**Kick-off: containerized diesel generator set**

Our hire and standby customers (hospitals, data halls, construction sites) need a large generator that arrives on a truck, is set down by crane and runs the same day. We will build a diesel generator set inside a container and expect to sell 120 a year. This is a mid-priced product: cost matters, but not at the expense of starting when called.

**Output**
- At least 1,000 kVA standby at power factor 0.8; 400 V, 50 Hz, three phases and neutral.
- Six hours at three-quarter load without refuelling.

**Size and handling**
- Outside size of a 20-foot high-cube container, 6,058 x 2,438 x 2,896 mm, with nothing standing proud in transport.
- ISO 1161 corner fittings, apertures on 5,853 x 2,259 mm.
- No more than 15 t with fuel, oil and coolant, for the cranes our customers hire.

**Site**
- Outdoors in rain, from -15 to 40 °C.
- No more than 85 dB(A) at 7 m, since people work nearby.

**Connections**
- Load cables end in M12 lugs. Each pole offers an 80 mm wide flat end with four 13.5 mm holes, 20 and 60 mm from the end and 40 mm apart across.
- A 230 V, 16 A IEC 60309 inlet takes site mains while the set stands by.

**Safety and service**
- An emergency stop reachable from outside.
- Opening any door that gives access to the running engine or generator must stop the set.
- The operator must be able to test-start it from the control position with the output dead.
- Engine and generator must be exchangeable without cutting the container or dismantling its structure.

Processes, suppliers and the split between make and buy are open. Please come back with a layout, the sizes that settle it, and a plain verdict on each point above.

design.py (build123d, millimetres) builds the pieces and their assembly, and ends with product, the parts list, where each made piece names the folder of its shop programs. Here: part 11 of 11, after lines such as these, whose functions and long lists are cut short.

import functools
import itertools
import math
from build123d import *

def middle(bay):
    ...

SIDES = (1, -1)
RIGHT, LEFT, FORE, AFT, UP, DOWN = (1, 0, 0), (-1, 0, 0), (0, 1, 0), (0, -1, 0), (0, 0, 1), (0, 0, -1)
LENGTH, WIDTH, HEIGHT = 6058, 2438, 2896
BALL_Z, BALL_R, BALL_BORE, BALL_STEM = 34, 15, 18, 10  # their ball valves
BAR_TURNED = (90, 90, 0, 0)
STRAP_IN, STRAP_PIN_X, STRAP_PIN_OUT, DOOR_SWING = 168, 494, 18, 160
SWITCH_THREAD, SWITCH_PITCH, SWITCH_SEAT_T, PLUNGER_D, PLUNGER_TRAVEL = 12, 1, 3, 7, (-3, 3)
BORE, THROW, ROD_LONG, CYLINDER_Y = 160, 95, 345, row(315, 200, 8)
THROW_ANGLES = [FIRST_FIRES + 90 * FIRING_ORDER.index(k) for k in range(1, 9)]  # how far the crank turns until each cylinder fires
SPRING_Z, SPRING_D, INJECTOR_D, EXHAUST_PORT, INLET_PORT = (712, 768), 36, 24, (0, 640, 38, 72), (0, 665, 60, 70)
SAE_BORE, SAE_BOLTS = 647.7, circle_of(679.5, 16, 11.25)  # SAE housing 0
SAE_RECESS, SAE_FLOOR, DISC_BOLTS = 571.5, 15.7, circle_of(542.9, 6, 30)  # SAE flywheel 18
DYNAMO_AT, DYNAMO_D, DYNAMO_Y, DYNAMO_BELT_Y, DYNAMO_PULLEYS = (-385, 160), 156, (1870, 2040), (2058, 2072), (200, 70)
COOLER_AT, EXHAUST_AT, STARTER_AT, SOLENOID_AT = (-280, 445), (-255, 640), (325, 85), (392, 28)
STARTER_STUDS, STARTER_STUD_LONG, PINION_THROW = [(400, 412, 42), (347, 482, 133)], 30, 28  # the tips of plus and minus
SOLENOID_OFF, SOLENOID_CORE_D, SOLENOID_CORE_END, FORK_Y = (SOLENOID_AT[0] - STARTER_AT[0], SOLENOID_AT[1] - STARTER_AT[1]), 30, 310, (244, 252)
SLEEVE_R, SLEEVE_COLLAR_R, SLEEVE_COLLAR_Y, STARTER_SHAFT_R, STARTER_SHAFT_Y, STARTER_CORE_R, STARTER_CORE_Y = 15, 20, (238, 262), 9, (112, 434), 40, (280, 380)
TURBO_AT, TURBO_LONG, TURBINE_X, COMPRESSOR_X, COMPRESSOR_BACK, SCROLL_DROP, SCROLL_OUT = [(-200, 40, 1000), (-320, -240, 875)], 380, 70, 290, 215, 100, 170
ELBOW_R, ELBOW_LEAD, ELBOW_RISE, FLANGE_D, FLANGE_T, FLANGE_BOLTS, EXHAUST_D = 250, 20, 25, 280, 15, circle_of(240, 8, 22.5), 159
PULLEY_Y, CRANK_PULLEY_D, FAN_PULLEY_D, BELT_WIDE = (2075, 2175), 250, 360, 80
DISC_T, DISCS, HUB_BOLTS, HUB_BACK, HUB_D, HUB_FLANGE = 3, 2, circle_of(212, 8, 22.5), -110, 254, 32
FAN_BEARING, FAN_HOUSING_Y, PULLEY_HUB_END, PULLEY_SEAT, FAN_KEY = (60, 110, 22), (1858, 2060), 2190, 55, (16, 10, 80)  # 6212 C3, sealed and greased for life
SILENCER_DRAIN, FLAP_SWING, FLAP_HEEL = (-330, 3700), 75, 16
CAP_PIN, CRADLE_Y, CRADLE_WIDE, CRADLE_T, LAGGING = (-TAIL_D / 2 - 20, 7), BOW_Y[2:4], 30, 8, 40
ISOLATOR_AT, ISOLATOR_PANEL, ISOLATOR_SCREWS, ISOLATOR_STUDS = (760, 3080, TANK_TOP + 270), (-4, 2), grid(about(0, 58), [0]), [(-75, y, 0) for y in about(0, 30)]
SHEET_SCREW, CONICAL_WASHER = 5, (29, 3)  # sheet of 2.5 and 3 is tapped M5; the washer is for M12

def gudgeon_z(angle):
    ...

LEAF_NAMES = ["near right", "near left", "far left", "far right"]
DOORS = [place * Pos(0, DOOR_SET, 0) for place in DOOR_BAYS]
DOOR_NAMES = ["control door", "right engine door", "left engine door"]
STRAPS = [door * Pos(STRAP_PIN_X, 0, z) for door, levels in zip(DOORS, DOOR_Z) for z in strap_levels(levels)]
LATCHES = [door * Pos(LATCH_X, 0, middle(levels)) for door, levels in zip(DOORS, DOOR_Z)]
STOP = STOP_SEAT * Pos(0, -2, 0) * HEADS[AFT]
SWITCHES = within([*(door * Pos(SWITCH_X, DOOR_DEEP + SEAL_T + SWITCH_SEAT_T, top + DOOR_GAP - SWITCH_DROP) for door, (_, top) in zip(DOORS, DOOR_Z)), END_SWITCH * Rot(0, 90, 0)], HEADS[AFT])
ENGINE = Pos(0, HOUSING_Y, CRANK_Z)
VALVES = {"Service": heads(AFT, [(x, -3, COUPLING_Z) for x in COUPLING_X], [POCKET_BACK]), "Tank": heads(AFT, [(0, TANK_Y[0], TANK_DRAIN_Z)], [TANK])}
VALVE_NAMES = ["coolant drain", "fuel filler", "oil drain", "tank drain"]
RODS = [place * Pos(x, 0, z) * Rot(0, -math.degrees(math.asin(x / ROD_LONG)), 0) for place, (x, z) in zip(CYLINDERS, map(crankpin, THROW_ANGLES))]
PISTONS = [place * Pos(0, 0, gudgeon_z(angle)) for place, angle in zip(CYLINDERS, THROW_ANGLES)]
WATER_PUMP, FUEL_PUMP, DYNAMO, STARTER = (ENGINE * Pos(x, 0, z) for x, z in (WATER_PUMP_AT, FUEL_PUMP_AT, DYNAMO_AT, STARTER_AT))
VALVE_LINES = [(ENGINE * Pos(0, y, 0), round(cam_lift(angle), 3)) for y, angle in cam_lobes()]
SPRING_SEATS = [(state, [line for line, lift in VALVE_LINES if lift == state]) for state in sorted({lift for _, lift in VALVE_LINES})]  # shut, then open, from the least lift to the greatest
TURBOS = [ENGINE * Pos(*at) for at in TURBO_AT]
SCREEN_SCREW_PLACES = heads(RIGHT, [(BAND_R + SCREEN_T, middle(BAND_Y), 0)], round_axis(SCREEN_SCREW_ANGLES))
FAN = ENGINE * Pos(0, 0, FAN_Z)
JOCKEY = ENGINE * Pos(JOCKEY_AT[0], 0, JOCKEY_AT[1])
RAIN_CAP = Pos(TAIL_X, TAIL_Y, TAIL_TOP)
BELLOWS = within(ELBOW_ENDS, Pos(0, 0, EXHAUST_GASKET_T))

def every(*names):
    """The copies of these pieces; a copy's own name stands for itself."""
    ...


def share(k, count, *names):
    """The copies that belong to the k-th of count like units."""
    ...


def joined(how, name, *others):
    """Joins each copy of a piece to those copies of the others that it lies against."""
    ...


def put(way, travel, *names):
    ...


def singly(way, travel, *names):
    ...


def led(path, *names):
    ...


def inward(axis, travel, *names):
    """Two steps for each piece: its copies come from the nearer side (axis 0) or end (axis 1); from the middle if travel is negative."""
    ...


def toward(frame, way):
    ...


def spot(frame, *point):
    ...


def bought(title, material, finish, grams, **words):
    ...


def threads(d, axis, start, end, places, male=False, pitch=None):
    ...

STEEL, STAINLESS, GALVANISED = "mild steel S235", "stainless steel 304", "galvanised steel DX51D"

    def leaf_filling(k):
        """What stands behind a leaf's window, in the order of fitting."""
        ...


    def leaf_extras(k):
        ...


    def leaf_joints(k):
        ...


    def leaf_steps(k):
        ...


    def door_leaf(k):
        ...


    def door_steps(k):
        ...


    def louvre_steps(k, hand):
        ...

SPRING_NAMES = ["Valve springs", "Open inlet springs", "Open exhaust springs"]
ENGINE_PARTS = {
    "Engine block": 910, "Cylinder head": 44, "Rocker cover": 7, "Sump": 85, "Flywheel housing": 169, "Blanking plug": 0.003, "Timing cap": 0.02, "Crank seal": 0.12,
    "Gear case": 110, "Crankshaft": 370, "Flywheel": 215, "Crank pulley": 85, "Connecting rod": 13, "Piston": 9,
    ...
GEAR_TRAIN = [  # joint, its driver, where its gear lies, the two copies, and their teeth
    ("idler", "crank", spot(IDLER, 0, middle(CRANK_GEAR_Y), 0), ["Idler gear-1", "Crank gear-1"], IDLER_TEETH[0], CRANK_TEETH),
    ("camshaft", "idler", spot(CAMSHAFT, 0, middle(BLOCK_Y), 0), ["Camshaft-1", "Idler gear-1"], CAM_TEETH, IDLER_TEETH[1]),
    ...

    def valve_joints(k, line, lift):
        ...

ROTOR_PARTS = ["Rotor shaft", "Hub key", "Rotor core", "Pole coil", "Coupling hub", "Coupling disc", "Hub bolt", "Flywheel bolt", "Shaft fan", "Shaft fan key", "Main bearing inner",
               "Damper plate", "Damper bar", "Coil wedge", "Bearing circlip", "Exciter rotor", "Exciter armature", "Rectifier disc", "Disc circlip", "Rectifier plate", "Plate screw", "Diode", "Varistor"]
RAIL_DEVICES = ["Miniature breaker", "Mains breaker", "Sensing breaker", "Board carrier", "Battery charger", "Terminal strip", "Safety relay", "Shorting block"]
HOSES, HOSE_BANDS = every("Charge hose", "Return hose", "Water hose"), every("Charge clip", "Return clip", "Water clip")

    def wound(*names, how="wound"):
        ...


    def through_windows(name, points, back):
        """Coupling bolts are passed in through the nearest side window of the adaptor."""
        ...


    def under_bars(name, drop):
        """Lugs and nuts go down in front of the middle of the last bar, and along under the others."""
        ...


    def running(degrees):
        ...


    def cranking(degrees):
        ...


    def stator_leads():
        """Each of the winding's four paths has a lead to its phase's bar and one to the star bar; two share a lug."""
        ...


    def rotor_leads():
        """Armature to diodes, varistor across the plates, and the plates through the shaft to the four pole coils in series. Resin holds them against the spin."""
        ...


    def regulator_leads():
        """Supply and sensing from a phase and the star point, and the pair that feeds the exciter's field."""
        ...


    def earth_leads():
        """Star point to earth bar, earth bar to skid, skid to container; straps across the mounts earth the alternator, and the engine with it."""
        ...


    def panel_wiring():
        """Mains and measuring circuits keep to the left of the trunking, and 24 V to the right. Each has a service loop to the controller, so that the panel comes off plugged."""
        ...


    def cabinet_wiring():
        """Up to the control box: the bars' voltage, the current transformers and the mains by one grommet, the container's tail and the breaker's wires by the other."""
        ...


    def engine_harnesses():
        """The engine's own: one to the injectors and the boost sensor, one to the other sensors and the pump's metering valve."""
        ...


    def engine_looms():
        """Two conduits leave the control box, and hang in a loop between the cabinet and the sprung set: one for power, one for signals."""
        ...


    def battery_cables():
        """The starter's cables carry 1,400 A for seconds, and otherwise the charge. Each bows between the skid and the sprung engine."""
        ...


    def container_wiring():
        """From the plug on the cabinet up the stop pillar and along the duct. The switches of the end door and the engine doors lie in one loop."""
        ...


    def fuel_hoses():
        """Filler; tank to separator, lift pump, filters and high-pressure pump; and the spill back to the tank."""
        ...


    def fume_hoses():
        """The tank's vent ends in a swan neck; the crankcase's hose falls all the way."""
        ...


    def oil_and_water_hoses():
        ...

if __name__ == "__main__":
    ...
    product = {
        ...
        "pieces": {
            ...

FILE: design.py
            "Fused clamp": bought("battery post clamp +, 70 mm2, with two fused outlets, 32 V, 40 A and 80 A", "brass CW617N", "tin", 290),
            "Plus clamp": bought("battery post clamp +, 70 mm2", "brass CW617N", "tin", 190),
            "Minus clamp": bought("battery post clamp -, 70 mm2", "brass CW617N", "tin", 190),
            "Battery isolator": bought("battery isolator switch 24 V 500 A, 2,000 A to start, with detent", "PA6 V0", "black plastic", 420, threads=threads(6, "X", -4, -16, ISOLATOR_SCREWS)),
            "Isolator key": bought("battery isolator switch 24 V 500 A, 2,000 A to start, with detent", "PA6 V0", "red plastic", 35),
            "Earth boss": bought("weld-on earth boss with stud and nut M12", STAINLESS, "stainless steel", 100),
            "Panel earth stud": bought("weld-on earth boss with stud and nut M6", STAINLESS, "stainless steel", 13),
            "Insulator bolt": {"bought": "ISO4017 M8x20"},
            "Joint nut": {"bought": "ISO4032 M12"},
            "Insulator top bolt": {"bought": "ISO4017 M8x30"},
            "Joint bolt": bought("hexagon bolt M12 x 40 with captive conical washer, DIN 6900-5", "bolt steel 23MnB4", "zinc steel", 59, threads=threads(12, "Z", 0, CONICAL_WASHER[1] - 40, [(0, 0)], True)),
        },

        "bodies": {
            "frame": ["Bottom rail-1"],
            **{f"{name} leaf": sum(leaf_filling(k), leaf_extras(k)) + share(k, 4, "Leaf skin", "Lock stile", "Hinge stile", "Leaf rail", "Leaf gasket",
                                                      "Hinge blade", "Wide bracket", "Slim bracket", "Bar saddle", "Bracket bolt", "Handle hasp") for k, name in enumerate(LEAF_NAMES)},
            **{f"{name} bar": share(k, 4, "Locking bar", "Handle rivet") for k, name in enumerate(LEAF_NAMES)},
            **{f"{name} catch": share(k, 4, "Handle catch") for k, name in enumerate(LEAF_NAMES)},
            **{f"{name} handle": share(k, 4, "Lock handle") for k, name in enumerate(LEAF_NAMES)},
            **{name: door_leaf(k) + share(k, 3, "Hinge strap", "Latch case", "Door screw") + every("Window rubber", "Window pane") * (k == 0) for k, name in enumerate(DOOR_NAMES)},
            **{f"{name} latch": share(k, 3, "Latch lever", "Latch release") for k, name in enumerate(DOOR_NAMES)},
            "stop button": ["Stop button-1"],
            **{f"interlock {k}": [copy] for k, copy in enumerate(every("Switch plunger"), 1)},
            "crank": every("Crankshaft", "Flywheel", "Crank gear", "Crank pulley", *ROTOR_PARTS),
            **{name: pair[:1] for name, _, _, pair, _, _ in GEAR_TRAIN},
            **{f"{body} {k}": [copy] for body, name in (("pushrod", "Pushrod"), ("rocker", "Rocker"), ("valves", "Valve pair"), ("turbo", "Turbo rotor")) for k, copy in enumerate(every(name), 1)},
            **{f"rod {k}": [f"Connecting rod-{k}"] for k in range(1, 9)},
            **{f"piston {k}": [f"Piston-{k}"] for k in range(1, 9)},
            "fan": every("Fan shaft", "Fan bearing inner", "Fan circlip", "Fan key", "Fan pulley", "Pulley circlip", "Fan", "Fan bolt"),
            "jockey": ["Jockey pulley-1"],
            "dynamo": ["Charging rotor-1"],
            "starter": ["Starter armature-1"],
            "solenoid": ["Starter plunger-1"],
            "pinion": ["Starter pinion-1"],
            "rain flap": ["Rain cap flap-1"],
            "isolator": ["Isolator key-1"],
            **{name: [copy] for name, copy in zip(VALVE_NAMES, every("Valve ball"))},
        },
        "joins": [
            # The shell is MAG welded, with continuous outside seams
            *[j for name in ("Bottom right corner", "Bottom left corner") for j in joined("weld", name, "Bottom rail", "Door sill", "Right post", "Left post", "Post channel")],
            *[j for name in ("Top right corner", "Top left corner") for j in joined("weld", name, "Top rail", "Door header", "Right post", "Left post", "Post channel")],
            *joined("weld", "Bottom rail", "Crossmember", "Floor bearer", "Service pocket"),
            *joined("weld", "Floor plate", "Crossmember", "Floor bearer"),
            *joined("weld", "Post channel", "Right post", "Left post", "Hinge lug"),
            *[j for name in ("Bottom rail", "Top rail") for j in joined("weld", name, "Broad pillar", "Slim pillar", "Stop pillar", "Right panel", "Left panel", "Pocket panel", "Transom panel",
                                                                        "Right louvre sill", "Left louvre sill", "Right louvre head", "Left louvre head", "Vent sill", "Vent head", "Ladder well")],
            *joined("weld", "Top rail", "Roof bow", "Roof panel", "Roof plate", "Header plate", "Roof pad"),
            *joined("weld", "Header plate", "Door header"), *joined("weld", "Roof bow", "Roof panel", "Roof plate", "Header plate"), *joined("weld", "Roof plate", "Roof gland", "Hatch rim"),
            *joined("weld", "Door lintel", "Transom panel", "Broad pillar", "Slim pillar", "Stop pillar", "Right post"),
            *joined("weld", "Vent blade", "Slim pillar", "Right post", "Left post"),
            *joined("weld", "Ladder well", "Ladder rung", "Ladder cap"),
            *joined("weld", "Stop pocket", "Stop pillar"),
            *joined("weld", "Service pocket", "Pocket panel", "Service valve"),
            *joined("weld", "Right louvre seat", "Right louvre sill", "Right louvre head", "Stop pillar", "Broad pillar"),
            *joined("weld", "Left louvre seat", "Left louvre sill", "Left louvre head", "Left post", "Broad pillar"),
            *joined("weld", "Louvre cheek", "Right louvre frame", "Left louvre frame", "Right louvre blade", "Left louvre blade", "Right louvre mesh", "Left louvre mesh"),
            *joined("weld", "Leaf skin", "Lock stile", "Hinge stile", "Leaf cheek", "Outlet grille", "Hinge blade", "Handle hasp"),
            *joined("weld", "Leaf rail", "Lock stile", "Hinge stile"),
            *joined("weld", "Leaf cheek", "Leaf blade", "Top leaf blade", "Inlet mesh"),
            *joined("weld", "Lap plate", "Leaf skin-1", "Leaf skin-3"),
            *joined("glue", "Leaf skin", "Data plate", "Bar saddle"),  # the plate is blind-riveted over sealant, and the saddles are only shut in by bar and bracket
            *joined("glue", "Leaf gasket", "Hinge stile", "Lock stile"),  # bedded in sealant under blind-riveted strips
            *joined("weld", "Hinge pin", *every("Hinge lug")[1::2]),  # a tack against theft
            *joined("weld", "Cam keeper", "Door sill", "Door header"),
            *joined("weld", "Control door frame", "Door lintel", "Right post", "Stop pillar", "Control door rebate", "Cross rebate", "Head rebate"),
            *joined("weld", "Engine door frame", "Door lintel", "Broad pillar", "Slim pillar", "Engine door rebate", "Cross rebate", "Head rebate"),
            *joined("weld", "Switch bracket", "Door header"), *joined("weld", "Cable duct", "Stop pillar", "Right louvre head", "Broad pillar", "Slim pillar"),
            *joined("weld", "Tie rail", "Stop pillar", "Header plate", "Ladder well", "Ceiling sheet", "Service ceiling", "Tank lid"),
            *joined("glue", "Control door seal", "Control door rebate"), *joined("glue", "Engine door seal", "Engine door rebate"),
            *joined("weld", "Control door", "Control door backing", "Control door back"), *joined("weld", "Engine door", "Engine door backing", "Engine door back"),
            *joined("glue", "Control door wool", "Control door back"), *joined("glue", "Engine door wool", "Engine door back"),
            *joined("glue", "Window rubber", "Control door", "Window pane"),  # the rubber grips sheet and pane in its two grooves, and is only sealed with mastic
            *joined("weld", "Floor plate", "Skid rail", "Earth boss"),
            *joined("weld", "Skid beam", "Skid bearer", "Tank trough", "Sole bar", "Earth boss"), *joined("weld", "Skid bearer", "Mount bar"),
            *joined("weld", "Tank trough", "Tank end", "Far tank end", "Tank baffle", "Tank lid"),
            *joined("weld", "Tank lid", "Tank end", "Far tank end", "Tank nipple", "Dip pipe", "Sender socket", "Filler neck", "Overfill valve", "Separator stand"), *joined("weld", "Tank end", "Tank valve"),
            *joined("weld", "Pedestal", "Pedestal foot", "Pedestal head"),
            *joined("weld", "Stator frame", "Drive ring", "Shield ring", "Core bar", "Foot gusset", "Lifting eye", "Grille mesh", "Terminal box end", "Terminal box front"),
            *joined("weld", "Alternator foot", "Foot gusset"),
            *[j for name in ("Terminal box end", "Terminal box front") for j in joined("weld", name, "Terminal box side", "Terminal box outlet")],
            *joined("weld", "Cowl band", "Cowl end", "Cowl flange"),
            *joined("weld", "Stator core", "Core bar"),  # a bead at the drive end keeps the core on its shoulder; its noses take the torque
            *joined("press", "Rotor shaft", "Rotor core", "Coupling hub", "Shaft fan", "Main bearing inner", "Exciter rotor", "Rectifier disc"),  # all but the disc are warmed and shrunk on
            *joined("press", "End shield", "Exciter stator"), *joined("snap", "Bearing circlip", "Rotor shaft"), *joined("snap", "Disc circlip", "Rotor shaft"),
            ["Main bearing outer-1", "Seat ring-1", "press"],  # the squeezed O-ring only keeps it from turning: it floats along its seat
            *joined("solder", "Damper bar", "Damper plate"),  # silver brazed by torch
            ["Long stay strap-1", "Exhaust elbow-1", "weld"], ["Short stay strap-1", "Rear exhaust elbow-1", "weld"],  # fillets on the lugs
            ["Rating plate-1", "Right outlet screen-1", "glue"],
            *joined("glue", "Stator winding", "Stator core"), *joined("glue", "Rotor core", "Pole coil", "Coil wedge", "Damper plate"),
            *joined("glue", "Exciter field", "Exciter stator"), *joined("glue", "Exciter armature", "Exciter rotor"),
            *joined("press", "Fan shaft", "Fan bearing inner", "Fan pulley"), *joined("press", "Fan housing", "Fan bearing outer-2"),
            *joined("snap", "Fan circlip", "Fan shaft"), *joined("snap", "Pulley circlip", "Fan shaft"),
            *[j for name in ("Radiator sole", "Fan plenum") for j in joined("weld", name, "Right stanchion", "Left stanchion")],
            *joined("weld", "Fan shroud", "Fan plenum", "Shroud flange"), *joined("weld", "Fan guard", "Long guard rib", "Short guard rib", "Right belt guard", "Left belt guard"),
            # Hoses are pushed on and held by a clip at each end
            *[[hose, pipe, "press"] for hose, pipe in zip(HOSES, every("Charge pipes", "Charge pipes", "Inlet manifold", "Thermostat housing", "Water pump"))],
            *joined("press", "Charge cooler", "Charge hose", "Return hose"), *joined("press", "Radiator", "Water hose"),
            *[[clip, hose, "clamp"] for k in (0, 1) for clip, hose in zip(HOSE_BANDS[k::2], HOSES)],
            *joined("glue", "Bulkhead seal", "Right liner", "Left liner", "Ceiling sheet", "Floor plate"),
            *joined("weld", "Batten", "Slim pillar", "Broad pillar"),
            # Spray adhesive only holds the wool until liners and ceiling are screwed over it
            *[[f"{name} wool-1", f"{name} panel-1", "glue"] for name in ("Right", "Left", "Pocket")],
            *joined("glue", "Roof wool", "Roof panel"), *joined("glue", "Service wool", "Roof plate"),
            *joined("weld", "Splitter shell", "Splitter shell", "Splitter plate"), *joined("weld", "Splitter stay", "Top rail"), *joined("weld", "Splitter rest", "Floor plate"),
            *joined("weld", "Extinguisher holder", "Stop pillar"), ["Extinguisher-1", "Extinguisher holder-1", "rests"],
            *joined("weld", "Collector", "Exhaust ferrule", "Collector lid", "Collector cap", "Silencer inlet"), *joined("clamp", "Exhaust clamp", "Exhaust ferrule", "Short bellows", "Long bellows"),
            *joined("weld", "Silencer trough", "Silencer lid", "Silencer inlet", "Silencer end", "Silencer baffle", "Silencer drain", "Silencer cradle-2"),  # it slides in the other cradle as it warms
            *joined("weld", "Silencer tube", "Silencer baffle"), *joined("weld", "Silencer cradle", "Roof bow"), *joined("weld", "Tail pipe", "Silencer lid"),
            ["Gland packing-1", "Roof gland-1", "press"],  # three rings are tamped in
            ["Rain cap collar-1", "Tail pipe-1", "clamp"], *joined("tie", "Silencer lagging", "Silencer trough", "Collector"),
            *joined("weld", "Cabinet body", "Cabinet plinth", "Cabinet top", "Breaker shelf"), *joined("weld", "Control box", "Cabinet top"), *joined("weld", "Control panel", "Panel earth stud"),
            *joined("weld", "Bus duct", "Bus duct"), *joined("glue", "Duct seal", "Cabinet body"),
            *joined("clamp", "Current transformer", "Phase bar"), *joined("clamp", "Control panel", "Panel lamp"),  # by the bar screws and ring nuts that come with them
            *joined("solder", "Flexible link", "Star bar", "Phase bar"),  # silver brazed by torch
            *joined("clamp", "Controller clip", "Controller"), *joined("clamp", "Gauge clip", "Fuel gauge"),
            *joined("weld", "Battery tray", "Tank lid", "Tray pillar"),
            *joined("weld", "Isolator bracket", "Tank lid"), *[j for name in ("Fused clamp", "Plus clamp", "Minus clamp") for j in joined("clamp", name, "Battery")],
            *joined("weld", "Gear plate", "Control box"), *joined("glue", "Trunking", "Gear plate"), *[j for name in RAIL_DEVICES for j in joined("clamp", name, "DIN rail")],  # their sprung feet snap on
            *joined("press", "Carrier end", "Board carrier"),
        ],
        "joints": [
            *[joint for k in range(4) for joint in leaf_joints(k)],
            *[{"name": name, "type": "hinge", "on": "frame", "moves": name, "at": spot(STRAPS[3 * k], 0, -STRAP_PIN_OUT, 0), "axis": UP, "range": [0, DOOR_SWING],
               "after": {f"{name} latch": 60}} for k, name in enumerate(DOOR_NAMES)],
            *[{"name": f"{name} latch", "type": "hinge", "on": name, "moves": f"{name} latch", "at": spot(LATCHES[k], 0, 0, 0), "axis": toward(DOORS[k], FORE), "range": [0, 60],
               "holds_by": share(k, 3, "Latch case", "Latch lever")} for k, name in enumerate(DOOR_NAMES)],
            {"name": "stop button", "type": "slide", "on": "frame", "moves": "stop button", "at": spot(STOP, 0, 0, 0), "axis": LEFT, "range": [0, 5], "holds_by": ["Stop switch-1", "Stop button-1"]},
            *[{"name": f"interlock {k}", "type": "slide", "on": "frame", "moves": f"interlock {k}", "at": spot(place, 0, 0, 0), "axis": toward(place, UP), "range": PLUNGER_TRAVEL}
              for k, place in enumerate(SWITCHES, 1)],
            {"name": "crank", "type": "hinge", "on": "frame", "moves": "crank", "at": spot(ENGINE, 0, 0, 0), "axis": AFT},
            *[{"name": f"rod {k}", "type": "hinge", "on": "crank", "moves": f"rod {k}", "at": spot(place, 0, 0, 0), "axis": AFT} for k, place in enumerate(RODS, 1)],
            *[{"name": f"piston {k}", "type": "slide", "on": "frame", "moves": f"piston {k}", "at": spot(place, 0, 0, 0), "axis": UP,
               "range": [ROD_LONG + s * THROW - gudgeon_z(angle) for s in (-1, 1)]} for k, (place, angle) in enumerate(zip(PISTONS, THROW_ANGLES), 1)],
            {"name": "fan", "type": "hinge", "on": "frame", "moves": "fan", "at": spot(FAN, 0, middle(FAN_HOUSING_Y), 0), "axis": AFT},
            {"name": "jockey", "type": "hinge", "on": "frame", "moves": "jockey", "at": spot(JOCKEY, 0, middle(PULLEY_Y), 0), "axis": AFT},
            {"name": "dynamo", "type": "hinge", "on": "frame", "moves": "dynamo", "at": spot(DYNAMO, 0, middle(DYNAMO_Y), 0), "axis": AFT},
            {"name": "starter", "type": "hinge", "on": "frame", "moves": "starter", "at": spot(STARTER, 0, middle(STARTER_CORE_Y), 0), "axis": AFT},
            *[{"name": name, "type": "slide", "on": on, "moves": name, "at": spot(ENGINE, x, middle(FORK_Y), z), "axis": AFT, "range": [0, PINION_THROW]}
              for name, on, (x, z) in (("solenoid", "frame", SOLENOID_AT), ("pinion", "starter", STARTER_AT))],
            *[{"name": name, "type": "hinge", "on": "frame", "moves": name, "at": at, "axis": AFT} for name, _, at, *_ in GEAR_TRAIN],
            *[joint for k, line in enumerate(VALVE_LINES, 1) for joint in valve_joints(k, *line)],
            *[{"name": f"turbo {k}", "type": "hinge", "on": "frame", "moves": f"turbo {k}", "at": spot(place, TURBO_LONG / 2, 0, 0), "axis": RIGHT, "holds_by": "load"} for k, place in enumerate(TURBOS, 1)],
            {"name": "rain flap", "type": "hinge", "on": "frame", "moves": "rain flap", "at": spot(RAIN_CAP, 0, *CAP_PIN), "axis": RIGHT, "range": [0, FLAP_SWING], "holds_by": "load"},
            {"name": "isolator", "type": "hinge", "on": "frame", "moves": "isolator", "at": ISOLATOR_AT, "axis": RIGHT, "range": [0, 90], "holds_by": ["Battery isolator-1", "Isolator key-1"]},
            *[{"name": name, "type": "hinge", "on": "frame", "moves": name, "at": spot(place, 0, 25, BALL_Z), "axis": UP, "range": [0, 90], "holds_by": share(k, 4, "Ball valve", "Valve ball")}
              for k, (name, place) in enumerate(zip(VALVE_NAMES, sum(VALVES.values(), [])))],
        ],
        "stops": [
            *[{"joint": f"{name} bar", "at": -BAR_TURNED[k], "between": [share(k, 4, "Locking bar")[0], share(k, 4, "Cam keeper")[0]]} for k, name in enumerate(LEAF_NAMES)],
            {"joint": "stop button", "at": 5, "between": ["Stop button-1", "Stop switch-1"]},
            {"joint": "rain flap", "at": FLAP_SWING, "between": ["Rain cap flap-1", "Rain cap collar-1"]},
            *[{"joint": "solenoid", "at": end, "between": ["Starter plunger-1", "Starter-1"]} for end in (0, PINION_THROW)],
        ],
        "order": [
            # Base, end frames, walls and roof
            put(UP, 200, "Bottom rail-1"), put(LEFT, 100, "Crossmember", "Floor bearer"), put(LEFT, 100, "Bottom rail-2"), *singly(UP, 100, "Floor plate"),
            *inward(1, 200, "Bottom right corner", "Bottom left corner"), put(UP, 200, "Door sill"), put(UP, 200, "Post channel"), put(UP, 2800, "Right post", "Left post"),
            *inward(1, 100, "Hinge lug"), *inward(0, 150, "Broad pillar", "Slim pillar", "Stop pillar", "Ladder well", "Ladder rung", "Service pocket"), put(LEFT, 150, "Service valve", "Service ball"),
            put(LEFT, 100, "Stop pocket"),
            *inward(0, 150, "Right panel", "Left panel", "Pocket panel", "Door lintel", "Transom panel", "Right louvre sill", "Left louvre sill", "Vent sill", "Vent blade"),
            put(UP, 200, "Top rail"), *inward(0, 150, "Right louvre head", "Left louvre head", "Vent head"), put(UP, 200, "Ladder cap", "Roof pad"),
            put(UP, 200, "Top right corner", "Top left corner"), *inward(1, 200, "Door header"), put(UP, 200, "Roof bow"), *singly(UP, 100, "Header plate", "Roof panel", "Roof plate"),
            put(UP, 50, "Roof gland", "Hatch rim"),
            *inward(0, 100, "Right louvre seat", "Left louvre seat", "Control door frame", "Engine door frame"), *inward(0, -100, "Control door rebate", "Engine door rebate", "Cross rebate", "Head rebate"),
            put(UP, 60, "Skid rail", "Splitter rest", "Earth boss-2"), put(DOWN, 100, "Switch bracket"), put(LEFT, 100, "Cable duct", "Extinguisher holder", "Riser rail"),
            put(DOWN, 600, "Header rail"), led([(0, 0, -30), (-300, 0, -400)], "Duct grommet"), put(RIGHT, 100, "Ladder rail"),
            # Lining and silencer
            *inward(0, -110, "Batten"), put(DOWN, 500, "Silencer cradle"), put(DOWN, 700, "Roof wool", "Service wool"),
            {"group": "lamp way", "steps": singly(DOWN, 50, "Ceiling sheet-2", "Lamp rail")}, {"group": "cross way", "steps": singly(DOWN, 50, "Service ceiling", "Ceiling rail")},
            put(DOWN, 700, "Ceiling sheet-1", *every("Ceiling sheet")[2:]), *singly(DOWN, 700, "@lamp way", "@cross way"),
            put(DOWN, 600, "Ceiling lamp"), put(DOWN, 600, "Ceiling screw"), *[led([(-300 * s, 0, -200), (0, 1200, 0)], copy) for copy, s in zip(every("Splitter stay"), SIDES)],
            *inward(0, -110, "Right wool", "Left wool", "Pocket wool"),
            *inward(0, -100, "Right liner", "Left liner", "Pocket liner", "Liner screw"),
            {"group": "silencer", "steps": [
                put(UP, 50, "Silencer trough"), put(UP, 450, "Silencer baffle"), put(UP, 450, "Silencer wool"), put(FORE, 1800, "Silencer tube"), put(UP, 450, "Silencer inlet", "Silencer end"),
                put(UP, 50, "Silencer lid"), put(AFT, 50, "Collector"), put(UP, 100, "Collector lid"), put(AFT, 50, "Collector cap"), put(DOWN, 200, "Exhaust ferrule")]},
            put(AFT, 4000, "@silencer"), put(DOWN, 100, "Silencer drain"), put(UP, 200, "Tail pipe"), put(UP, 80, "Gland packing"), put(UP, 60, "Rain cap collar", "Rain cap flap"),
            *singly(UP, 50, "Hatch gasket", "Filler hatch"), put(UP, 50, "Hatch bolt"),
            # The set is built on its skid, and slid in at the far end
            {"group": "set", "steps": [
                put(UP, 50, "Tank trough"), put(UP, 300, "Tank end", "Far tank end", "Tank baffle"), put(UP, 50, "Tank lid"), put(UP, 300, "Tank nipple", "Dip pipe", "Sender socket", "Overfill valve", "Separator stand"),
                put(UP, 50, "Filler neck"), put(AFT, 100, "Tank valve", "Tank ball"), *inward(0, 100, "Skid beam", "Sole bar"), put(RIGHT, 100, "Earth boss-1"), put(LEFT, 100, "Earth boss-3"),
                put(UP, 200, "Skid bearer-1", "Skid bearer-5"),
                *[step for k in range(1, 4) for step in ({"group": f"bearer {k}", "steps": singly(DOWN, 200, f"Skid bearer-{k + 1}", f"Mount bar-{k}")}, put(UP, 200, f"@bearer {k}"))],
                put(UP, 200, "Battery tray", "Isolator bracket", "Tank rail"), put(UP, 100, "Tray pillar"),
                put(UP, 300, "Filler cap", "Level sender"), put(UP, 400, "Water separator"), put(RIGHT, 80, "Separator bolt"), put(UP, 100, "Mount"), put(UP, 60, "Mount bolt"),
                *[step for k in range(1, 5) for step in ({"group": f"pedestal {k}", "steps": singly(UP, 50, f"Pedestal foot-{k}", f"Pedestal-{k}", f"Pedestal head-{k}")}, put(UP, 100, f"@pedestal {k}"))],
                *[led([(0, 0, 45), (150 * s, 0, 0)], *share(k, 2, "Pedestal bolt")) for k, s in enumerate(SIDES)],
                put(UP, 600, *ENGINE_PARTS), *[led([(0, 0, 50), (90 * s, 0, 0)], *share(k, 2, "Engine foot bolt")) for k, s in enumerate(SIDES)],
                put(LEFT, 100, "Exhaust stay"), put(LEFT, 60, "Exhaust stay bolt"), put(LEFT, 100, "Long stay strap", "Short stay strap"), put(LEFT, 60, "Stay strap bolt"),
                put(RIGHT, 25, "Stay strap nut"), led([(-30, 0, 0), (0, 40, 0), (-200, 0, 0)], "Heat shield"), put(LEFT, 60, "Heat shield bolt"),
                {"group": "alternator", "steps": [
                    put(UP, 50, "Stator frame"), put(FORE, 60, "Drive ring"), led([(-60, 0, 0), (0, -250, 0)], "Grille mesh"), put(AFT, 60, "Shield ring"), put(FORE, 900, "Core bar"), *inward(0, 200, "Foot gusset"),
                    put(DOWN, 60, "Alternator foot"), put(UP, 250, "Lifting eye", "Terminal box end", "Terminal box front"), *inward(0, 100, "Terminal box side", "Terminal box outlet"),
                    put(FORE, 850, "Stator core"), *wound("Stator winding"),
                    {"group": "rotor", "steps": [
                        put(UP, 50, "Rotor shaft"), put(FORE, 1050, "Rotor core"), put(AFT, 500, "Damper plate-1"), put(FORE, 500, "Damper plate-2"), put(FORE, 700, "Damper bar"),
                        *wound("Pole coil"), put(FORE, 500, "Coil wedge"), put(UP, 300, "Shaft fan key"), put(FORE, 250, "Shaft fan"), put(UP, 300, "Hub key"), put(FORE, 150, "Coupling hub"),
                        *singly(FORE, 50, "Coupling disc"), put(FORE, 60, "Hub bolt"), put(AFT, 250, "Main bearing inner", "Main bearing outer"), put(AFT, 200, "Bearing circlip")]},
                    put(FORE, 1300, "@rotor"), put(FORE, 300, "Adaptor"), *[put(AFT, 60, *share(k, 2, "Adaptor bolt")) for k in (0, 1)],
                    {"group": "end shield", "steps": [put(UP, 50, "End shield"), put(AFT, 100, "Exciter stator"), *wound("Exciter field"), put(FORE, 80, "Wave washer"), put(FORE, 60, "Seat ring")]},
                    put(AFT, 300, "@end shield"), put(AFT, 80, "Lifting plate"), put(AFT, 80, "Shield bolt"),
                    {"group": "armature", "steps": [put(UP, 50, "Exciter rotor"), *wound("Exciter armature")]},
                    put(AFT, 200, "@armature"), put(AFT, 60, "Rectifier disc"), put(AFT, 50, "Disc circlip", "Rectifier plate"), put(AFT, 50, "Plate screw", "Diode", "Varistor"),
                    {"group": "cowl", "steps": [put(UP, 50, "Cowl band"), put(AFT, 50, "Cowl end"), put(FORE, 50, "Cowl flange")]},
                    put(AFT, 300, "@cowl"), put(AFT, 250, "Cowl screw"), put(UP, 300, "Bus cleat"), put(AFT, 60, *share(0, 2, "Cleat bolt")), put(FORE, 60, *share(1, 2, "Cleat bolt")),
                    {"group": "regulator", "steps": [put(UP, 50, "Regulator cover"), put(AFT, 50, "Voltage regulator"), put(FORE, 50, "Regulator foot screw")]},
                    put(FORE, 80, "@regulator"), put(FORE, 50, "Regulator screw")]},
                led([(0, -1500, 0)], "@alternator"), *through_windows("Housing bolt", SAE_BOLTS, 81), *through_windows("Flywheel bolt", DISC_BOLTS, 104),
                *[led([(0, 0, 50), (200 * s, 0, 0)], copy) for copy, s in zip(every("Alternator bolt"), SIDES)],
                *[led([(150 * s, 0, 0), (0, -130, 0), (600 * s, 0, 0)], copy) for copy, s in zip(every("Right outlet screen", "Left outlet screen"), SIDES)],
                *[led([toward(place, (0, 0, 40)), (0, -120, 0)], copy) for copy, place in zip(every("Screen screw"), SCREEN_SCREW_PLACES)], put(RIGHT, 300, "Rating plate"),
                {"group": "fan drive", "steps": [
                    put(UP, 50, "Fan housing"), put(AFT, 80, "Fan wave washer"), put(AFT, 80, "Fan bearing inner-1", "Fan bearing outer-1"), put(FORE, 250, "Fan shaft"), put(FORE, 220, "Fan bearing inner-2", "Fan bearing outer-2"),
                    put(AFT, 50, "Fan circlip-1"), put(FORE, 180, "Fan circlip-2"), put(UP, 100, "Fan key"), put(FORE, 150, "Fan pulley"), put(FORE, 150, "Pulley circlip")]},
                put(FORE, 900, "@fan drive"), *[led([(0, 0, 60), (80 * s, 0, 0)], *share(k, 2, "Fan housing bolt")) for k, s in enumerate((-1, 1))],
                put(FORE, 600, "Tensioner arm", "Jockey pulley"), put(FORE, 600, "Tensioner bolt"),
                *wound("Charging belt", "Fan belt"),  # endless: one is stretched over its pulleys, the other laid on with the tensioner held back
                put(FORE, 600, "Fan"), put(FORE, 600, "Fan bolt"),
                *[step for k, hose in enumerate(HOSES) for step in (
                    {"group": f"hose {k + 1}", "steps": [put(UP, 50, hose), put(AFT, 50, HOSE_BANDS[2 * k]), put(FORE, 50, HOSE_BANDS[2 * k + 1])]}, put(FORE, 400, f"@hose {k + 1}"))],
                {"group": "cooling pack", "steps": [
                    put(UP, 50, "Fan plenum"), put(AFT, 50, "Fan shroud"), put(AFT, 50, "Shroud flange"), *inward(0, 100, "Right stanchion", "Left stanchion"), put(DOWN, 50, "Radiator sole")]},
                put(FORE, 900, "@cooling pack"), put(UP, 100, "Sole bolt"), put(FORE, 600, "Charge cooler"), put(FORE, 500, "Radiator"), put(UP, 40, "Pressure cap"), put(AFT, 60, "Coolant probe"), *inward(0, 100, "Core bolt"),
                *[step for k, (way, half) in enumerate(((RIGHT, "Right belt guard"), (LEFT, "Left belt guard")), 1)
                  for step in ({"group": f"guard {k}", "steps": singly(AFT, 50, f"Fan guard-{k}", f"Long guard rib-{k}", f"Short guard rib-{k}", half)}, put(way, 1100, f"@guard {k}"))],
                *[led([(0, -40, 0), (900 * s, 0, 0)], *share(k, 2, "Guard bolt")) for k, s in enumerate(SIDES)], put(FORE, 50, "Bulkhead"), put(FORE, 50, "Bulkhead screw", "Bulkhead grommet"),
                {"group": "duct", "steps": singly(RIGHT, 200, "Bus duct")}, put(RIGHT, 200, "@duct"), put(RIGHT, 250, "Duct screw"),
                {"group": "cabinet", "steps": [
                    put(UP, 50, "Cabinet plinth"), put(UP, 50, "Cabinet body"), put(UP, 500, "Breaker shelf"), put(UP, 50, "Cabinet top"), put(UP, 50, "Control box"),
                    put(RIGHT, 550, "Bus insulator"), put(LEFT, 250, "Insulator foot bolt"), put(RIGHT, 550, "Earth bar"), put(LEFT, 60, "Earth bar bolt"), put(RIGHT, 550, "Earth lead bolt"),
                    put(FORE, 50, "Tail grommet"), put(UP, 50, "Top grommet"), put(LEFT, 50, "Loom grommet"), put(AFT, 50, "Mains inlet"), put(AFT, 70, "Inlet screw"),
                    put(RIGHT, 300, "Gear plate"), put(RIGHT, 300, "Trunking"), put(LEFT, 50, "Duct seal"),
                    {"group": "relays", "steps": singly(FORE, 130, "Board carrier", "Relay board", "Carrier end")},
                    *[step for k, devices in enumerate((["Sensing breaker", "Mains breaker", "Battery charger", "Miniature breaker", "@relays"],
                                                        ["Shorting block", "Terminal strip-1", "Safety relay", "Terminal strip-2"]), 1)
                      for step in ({"group": f"rail {k}", "steps": [put(UP, 50, f"DIN rail-{k}"), *singly(FORE, 500, *devices)]}, put(RIGHT, 300, f"@rail {k}"))],
                    put(RIGHT, 300, "Rail screw")]},
                put(RIGHT, 800, "@cabinet"), led([(0, 0, 40), (500, 0, 0)], "Cabinet bolt"),
                *[{"group": f"bar {k}", "steps": singly(UP, 50, bar, f"Flexible link-{k}")} for k, bar in enumerate(every("Star bar", "Phase bar"), 1)],
                put(RIGHT, 1300, "@bar 1"), led([(0, 0, -315), (500, 0, 0)], "Neutral bar"),
                led([(0, 0, 50), (500, 0, 0)], "Link bolt"), led([(0, 0, -30), (500, 0, 0)], "Link nut"), put(RIGHT, 500, "Star bond bolt"),
                {"group": "breaker", "steps": [put(UP, 50, "Breaker"), *singly(UP, 120, "@bar 2", "@bar 3", "@bar 4"), put(UP, 120, "Line terminal bolt"), put(LEFT, 600, "Current transformer")]},
                put(RIGHT, 1300, "@breaker"), led([(0, 0, -80), (400, 0, 0)], "Breaker bolt"), led([(0, 0, -200), (500, 0, 0)], "Load bar"), led([(0, 0, -220), (500, 0, 0)], "Load terminal bolt"),
                put(RIGHT, 500, "Insulator top bolt"), put(UP, 250, "Bar bolt"), *[led([(0, 0, 40), (500, 0, 0)], name) for name in ("Cable rail", "Cable rail bolt")],
                *under_bars("Stator lug", 4), put(UP, 250, "Lug bolt"), *under_bars("Lug nut", 24),
                put(UP, 100, "Terminal box lid"), put(UP, 60, "Lid screw"),
                {"group": "panel", "steps": [put(UP, 50, "Control panel"), put(LEFT, 50, "Panel earth stud"), put(RIGHT, 80, "Controller", "Fuel gauge", "Panel lamp"), put(LEFT, 80, "Controller clip", "Gauge clip")]},
                {"group": "cover", "steps": [*singly(RIGHT, 100, "Cabinet cover", "Cable curtain", "Curtain strip"), put(LEFT, 50, "Curtain screw")]},
                put(RIGHT, 100, "@cover"), put(RIGHT, 100, "Cover screw"), put(RIGHT, 100, "@panel"), put(AFT, 60, *share(0, 2, "Panel screw")), put(FORE, 60, *share(1, 2, "Panel screw")),
                put(UP, 300, "Battery"), put(UP, 100, "Battery strap"), put(UP, 100, "Strap bolt"), put(UP, 60, "Fused clamp", "Plus clamp", "Minus clamp"),
                put(LEFT, 60, "Battery isolator"), put(RIGHT, 60, "Isolator screw"), put(RIGHT, 60, "Isolator key"),
            ]},
            put(FORE, 6000, "@set"), *[led([(0, 0, 30), (100 * s, 0, 0)], *share(k, 2, "Skid bolt")) for k, s in enumerate(SIDES)], put(FORE, 300, "Bulkhead seal"),
            {"group": "attenuator", "steps": [
                put(UP, 50, "Splitter plate-1"), put(UP, 50, "Splitter wool"), *[put((s, 0, 0), 120, *every("Splitter shell")[k::2]) for k, s in enumerate(SIDES)], put(UP, 50, "Splitter plate-2")]},
            put(FORE, 1400, "@attenuator"), put(UP, 60, "Splitter bolt"), put(DOWN, 60, "Stay bolt"),
            led([(0, 0, 290), (-80, 0, 0), (0, 600, 0), (700, 0, 0)], "Extinguisher"),
            *singly(LEFT, 310, "Exhaust gasket", "Short bellows", "Long bellows"),
            *[led([(0, 0, 40), (x / 4, y / 4, 0), (math.copysign(250, x), 0, 0), (0, -2000, 0)], copy) for copy, (x, y) in zip(every("Exhaust bolt"), FLANGE_BOLTS * 2)],
            *wound("Exhaust clamp", how="opened"), *wound("Silencer lagging", how="tied"),
            # Louvres and doors
            put(RIGHT, 120, "Stop switch", "Stop button"), put(LEFT, 120, "Stop contact"),
            *[led([toward(place, (0, 0, -40)), (0, 0, -200), toward(place, (0, 0, 400))], *share(k, len(SWITCHES), "Door switch", "Switch plunger")) for k, place in enumerate(SWITCHES)],
            *louvre_steps(0, "Right"), *louvre_steps(1, "Left"),
            *[step for k in (1, 0, 3, 2) for step in leaf_steps(k)],
            *inward(0, 150, "Control door seal", "Engine door seal", "Cable plate", "Cable plate screw"),
            *[step for k in range(3) for step in door_steps(k)],
        ],
        "loops": [
            *[{"between": [f"rod {k}", f"piston {k}"], "at": spot(place, 0, 0, 0), "axis": AFT} for k, place in enumerate(PISTONS, 1)],
            {"between": ["solenoid", "pinion"], "at": spot(STARTER, 0, middle(FORK_Y), 0), "axis": AFT},  # the pinion's sleeve turns in the eye of the shift fork
        ],
        "drives": [
            {"joint": "crank", "by": ["Engine block-1", "Crankshaft-1"], "rated": 6050, "peak": 6300, "speed": 9000, "brake": False},  # 950 kW at 1,500 rpm
            {"joint": "solenoid", "by": ["Starter-1", "Starter plunger-1"], "rated": 250, "peak": 600, "speed": 600, "brake": False},
            {"joint": "starter", "by": ["Starter-1", "Starter armature-1"], "rated": 70, "peak": 200, "speed": 9000, "brake": False},  # 11 kW; it cranks the engine at 147 rpm
        ],
        "couples": [
            {"follows": "fan", "drive": "crank", "between": ["Fan pulley-1", "Crank pulley-1"], "belt": "Fan belt-1"},
            {"follows": "jockey", "drive": "crank", "between": ["Jockey pulley-1", "Crank pulley-1"], "belt": "Fan belt-1"},
            {"follows": "dynamo", "drive": "crank", "between": ["Charging rotor-1", "Crank pulley-1"], "belt": "Charging belt-1"},
            *[{"follows": name, "drive": driver, "ratio": -driving / driven, "between": pair} for name, driver, _, pair, driven, driving in GEAR_TRAIN],
        ],
        "followers": [
            *[{"joint": f"{joint} {k}", "between": [f"{name}-{k}", pusher], "toward": -1} for k in range(1, len(VALVE_LINES) + 1)
              for joint, name, pusher in (("pushrod", "Pushrod", "Camshaft-1"), ("rocker", "Rocker", f"Pushrod-{k}"), ("valves", "Valve pair", f"Rocker-{k}"))],
            *[{"joint": f"interlock {k}", "between": [f"Switch plunger-{k}", door], "toward": 1} for k, door in enumerate(every("Control door back", "Engine door back", "Lock stile-1"), 1)],
        ],
        "springs": [{"copy": copy, "from": ["frame", spot(line, 0, 0, SPRING_Z[0])], "to": [f"valves {VALVE_LINES.index((line, lift)) + 1}", spot(line, 0, 0, SPRING_Z[1] - lift)]}
                    for name, (lift, lines) in zip(SPRING_NAMES, SPRING_SEATS) for copy, line in zip(every(name), lines)],
        # Supplies
        # - The stator gives 400 V, 1,588 A through bars, flexible links and breaker; the load cables leave by the curtain and the cable plate.
        #   Star point, skid and control box each have a lead to the earth bar, the container has one to the skid, and straps bridge the alternator's mounts.
        #   The controller reads the three current transformers through shorting terminals, and the bars' voltage through a breaker of 2 A.
        # - Two batteries in series give 24 V: 1,400 A to the starter. The isolator breaks their minus.
        #   The plus clamp has two fuses: 40 A for the power loom to the control box, and 80 A for the charging alternator (28 V, 55 A).
        #   Three miniature breakers guard the controller with lamps and shunt trip, the relay board, and the charger with the safety relay.
        # - The mains inlet takes 230 V, 16 A through a residual-current breaker, for the jacket heater (3 kW, by the power loom) and the battery charger.
        # The controller's contacts draw the board's relays: starter 4 A, lift pump 3 A, engine control unit 6 A and the breaker's motor 3 A.
        # The signal loom joins the controller to the engine control unit, which reads pickup and senders and works injectors and metering valve.
        # Level sender and water probe reach the controller by the signal loom, the coolant probe by the container's harness.
        # The stop button and the switches of the engine doors and the end door open the loops of the safety relay: it drops all four relays, and trips the breaker.
        # The control door's switch is an input of the controller, which keeps the breaker open, so that the set can be started from that door with its output bars dead.
        # Two wires in one terminal share a twin ferrule.
        "harnesses": [*stator_leads(), *rotor_leads(), *regulator_leads(), *earth_leads(), *panel_wiring(), *cabinet_wiring(), *engine_harnesses(), *engine_looms(), *battery_cables(), *container_wiring()],
        "cables": [*fuel_hoses(), *fume_hoses(), *oil_and_water_hoses()],
        "show": [
            {"move": {"solenoid": PINION_THROW}, "seconds": 0.2},
            {"move": cranking(60), "seconds": 0.4, "steady": True},
            {"move": {**cranking(140), "solenoid": 0, "rain flap": 70}, "seconds": 0.3, "steady": True},
            {"move": {**running(480), "stop button": 5, "near right leaf": 130, **{f"{name} latch": 60 for name in DOOR_NAMES}}, "seconds": 1, "steady": True},
            {"move": {**running(900), "near left leaf": 130, **dict.fromkeys(DOOR_NAMES, 110)}, "seconds": 1.2, "steady": True},
            {"move": {**running(1800), "rain flap": 20}, "seconds": 3, "steady": True},
        ],
        "spec": {
            "size": [LENGTH, WIDTH, HEIGHT], "grams": 11430000,
            "volts": 400, "amps": 1588, "hz": 50, "ka": 12, "watts": 880000, "watts_lost": 45000, "cooling": "IC01", "ip": "IP23",
            "flows": [{"of": "exhaust gas", "bar": 0.05, "in": spot(bellows, 0, 0, 20), "out": spot(RAIN_CAP, 0, 0, -20), "open": {"rain flap": 70}, "bore": 140} for bellows in BELLOWS],
            "mates": [["Flywheel housing-1", "SAE housing 0"], ["Adaptor-1", "SAE adaptor 0"], ["Flywheel-1", "SAE flywheel 18"], [f"Coupling disc-{DISCS}", "SAE disc 18"],
                      ["Load bar-1", "bar end 80"], ["Neutral bar-1", "bar end 80"], ["Stop pocket-1", "22 mm hole"], ["Control panel-1", "cutout 72"], ["Battery-1", "battery post +"],
                      ["DIN rail-1", "DIN rail"], ["Miniature breaker-1", "DIN foot"], ["Board carrier-1", "DIN foot"], ["Mains inlet-1", "CEE 16 3 plug"]],
        },
    }
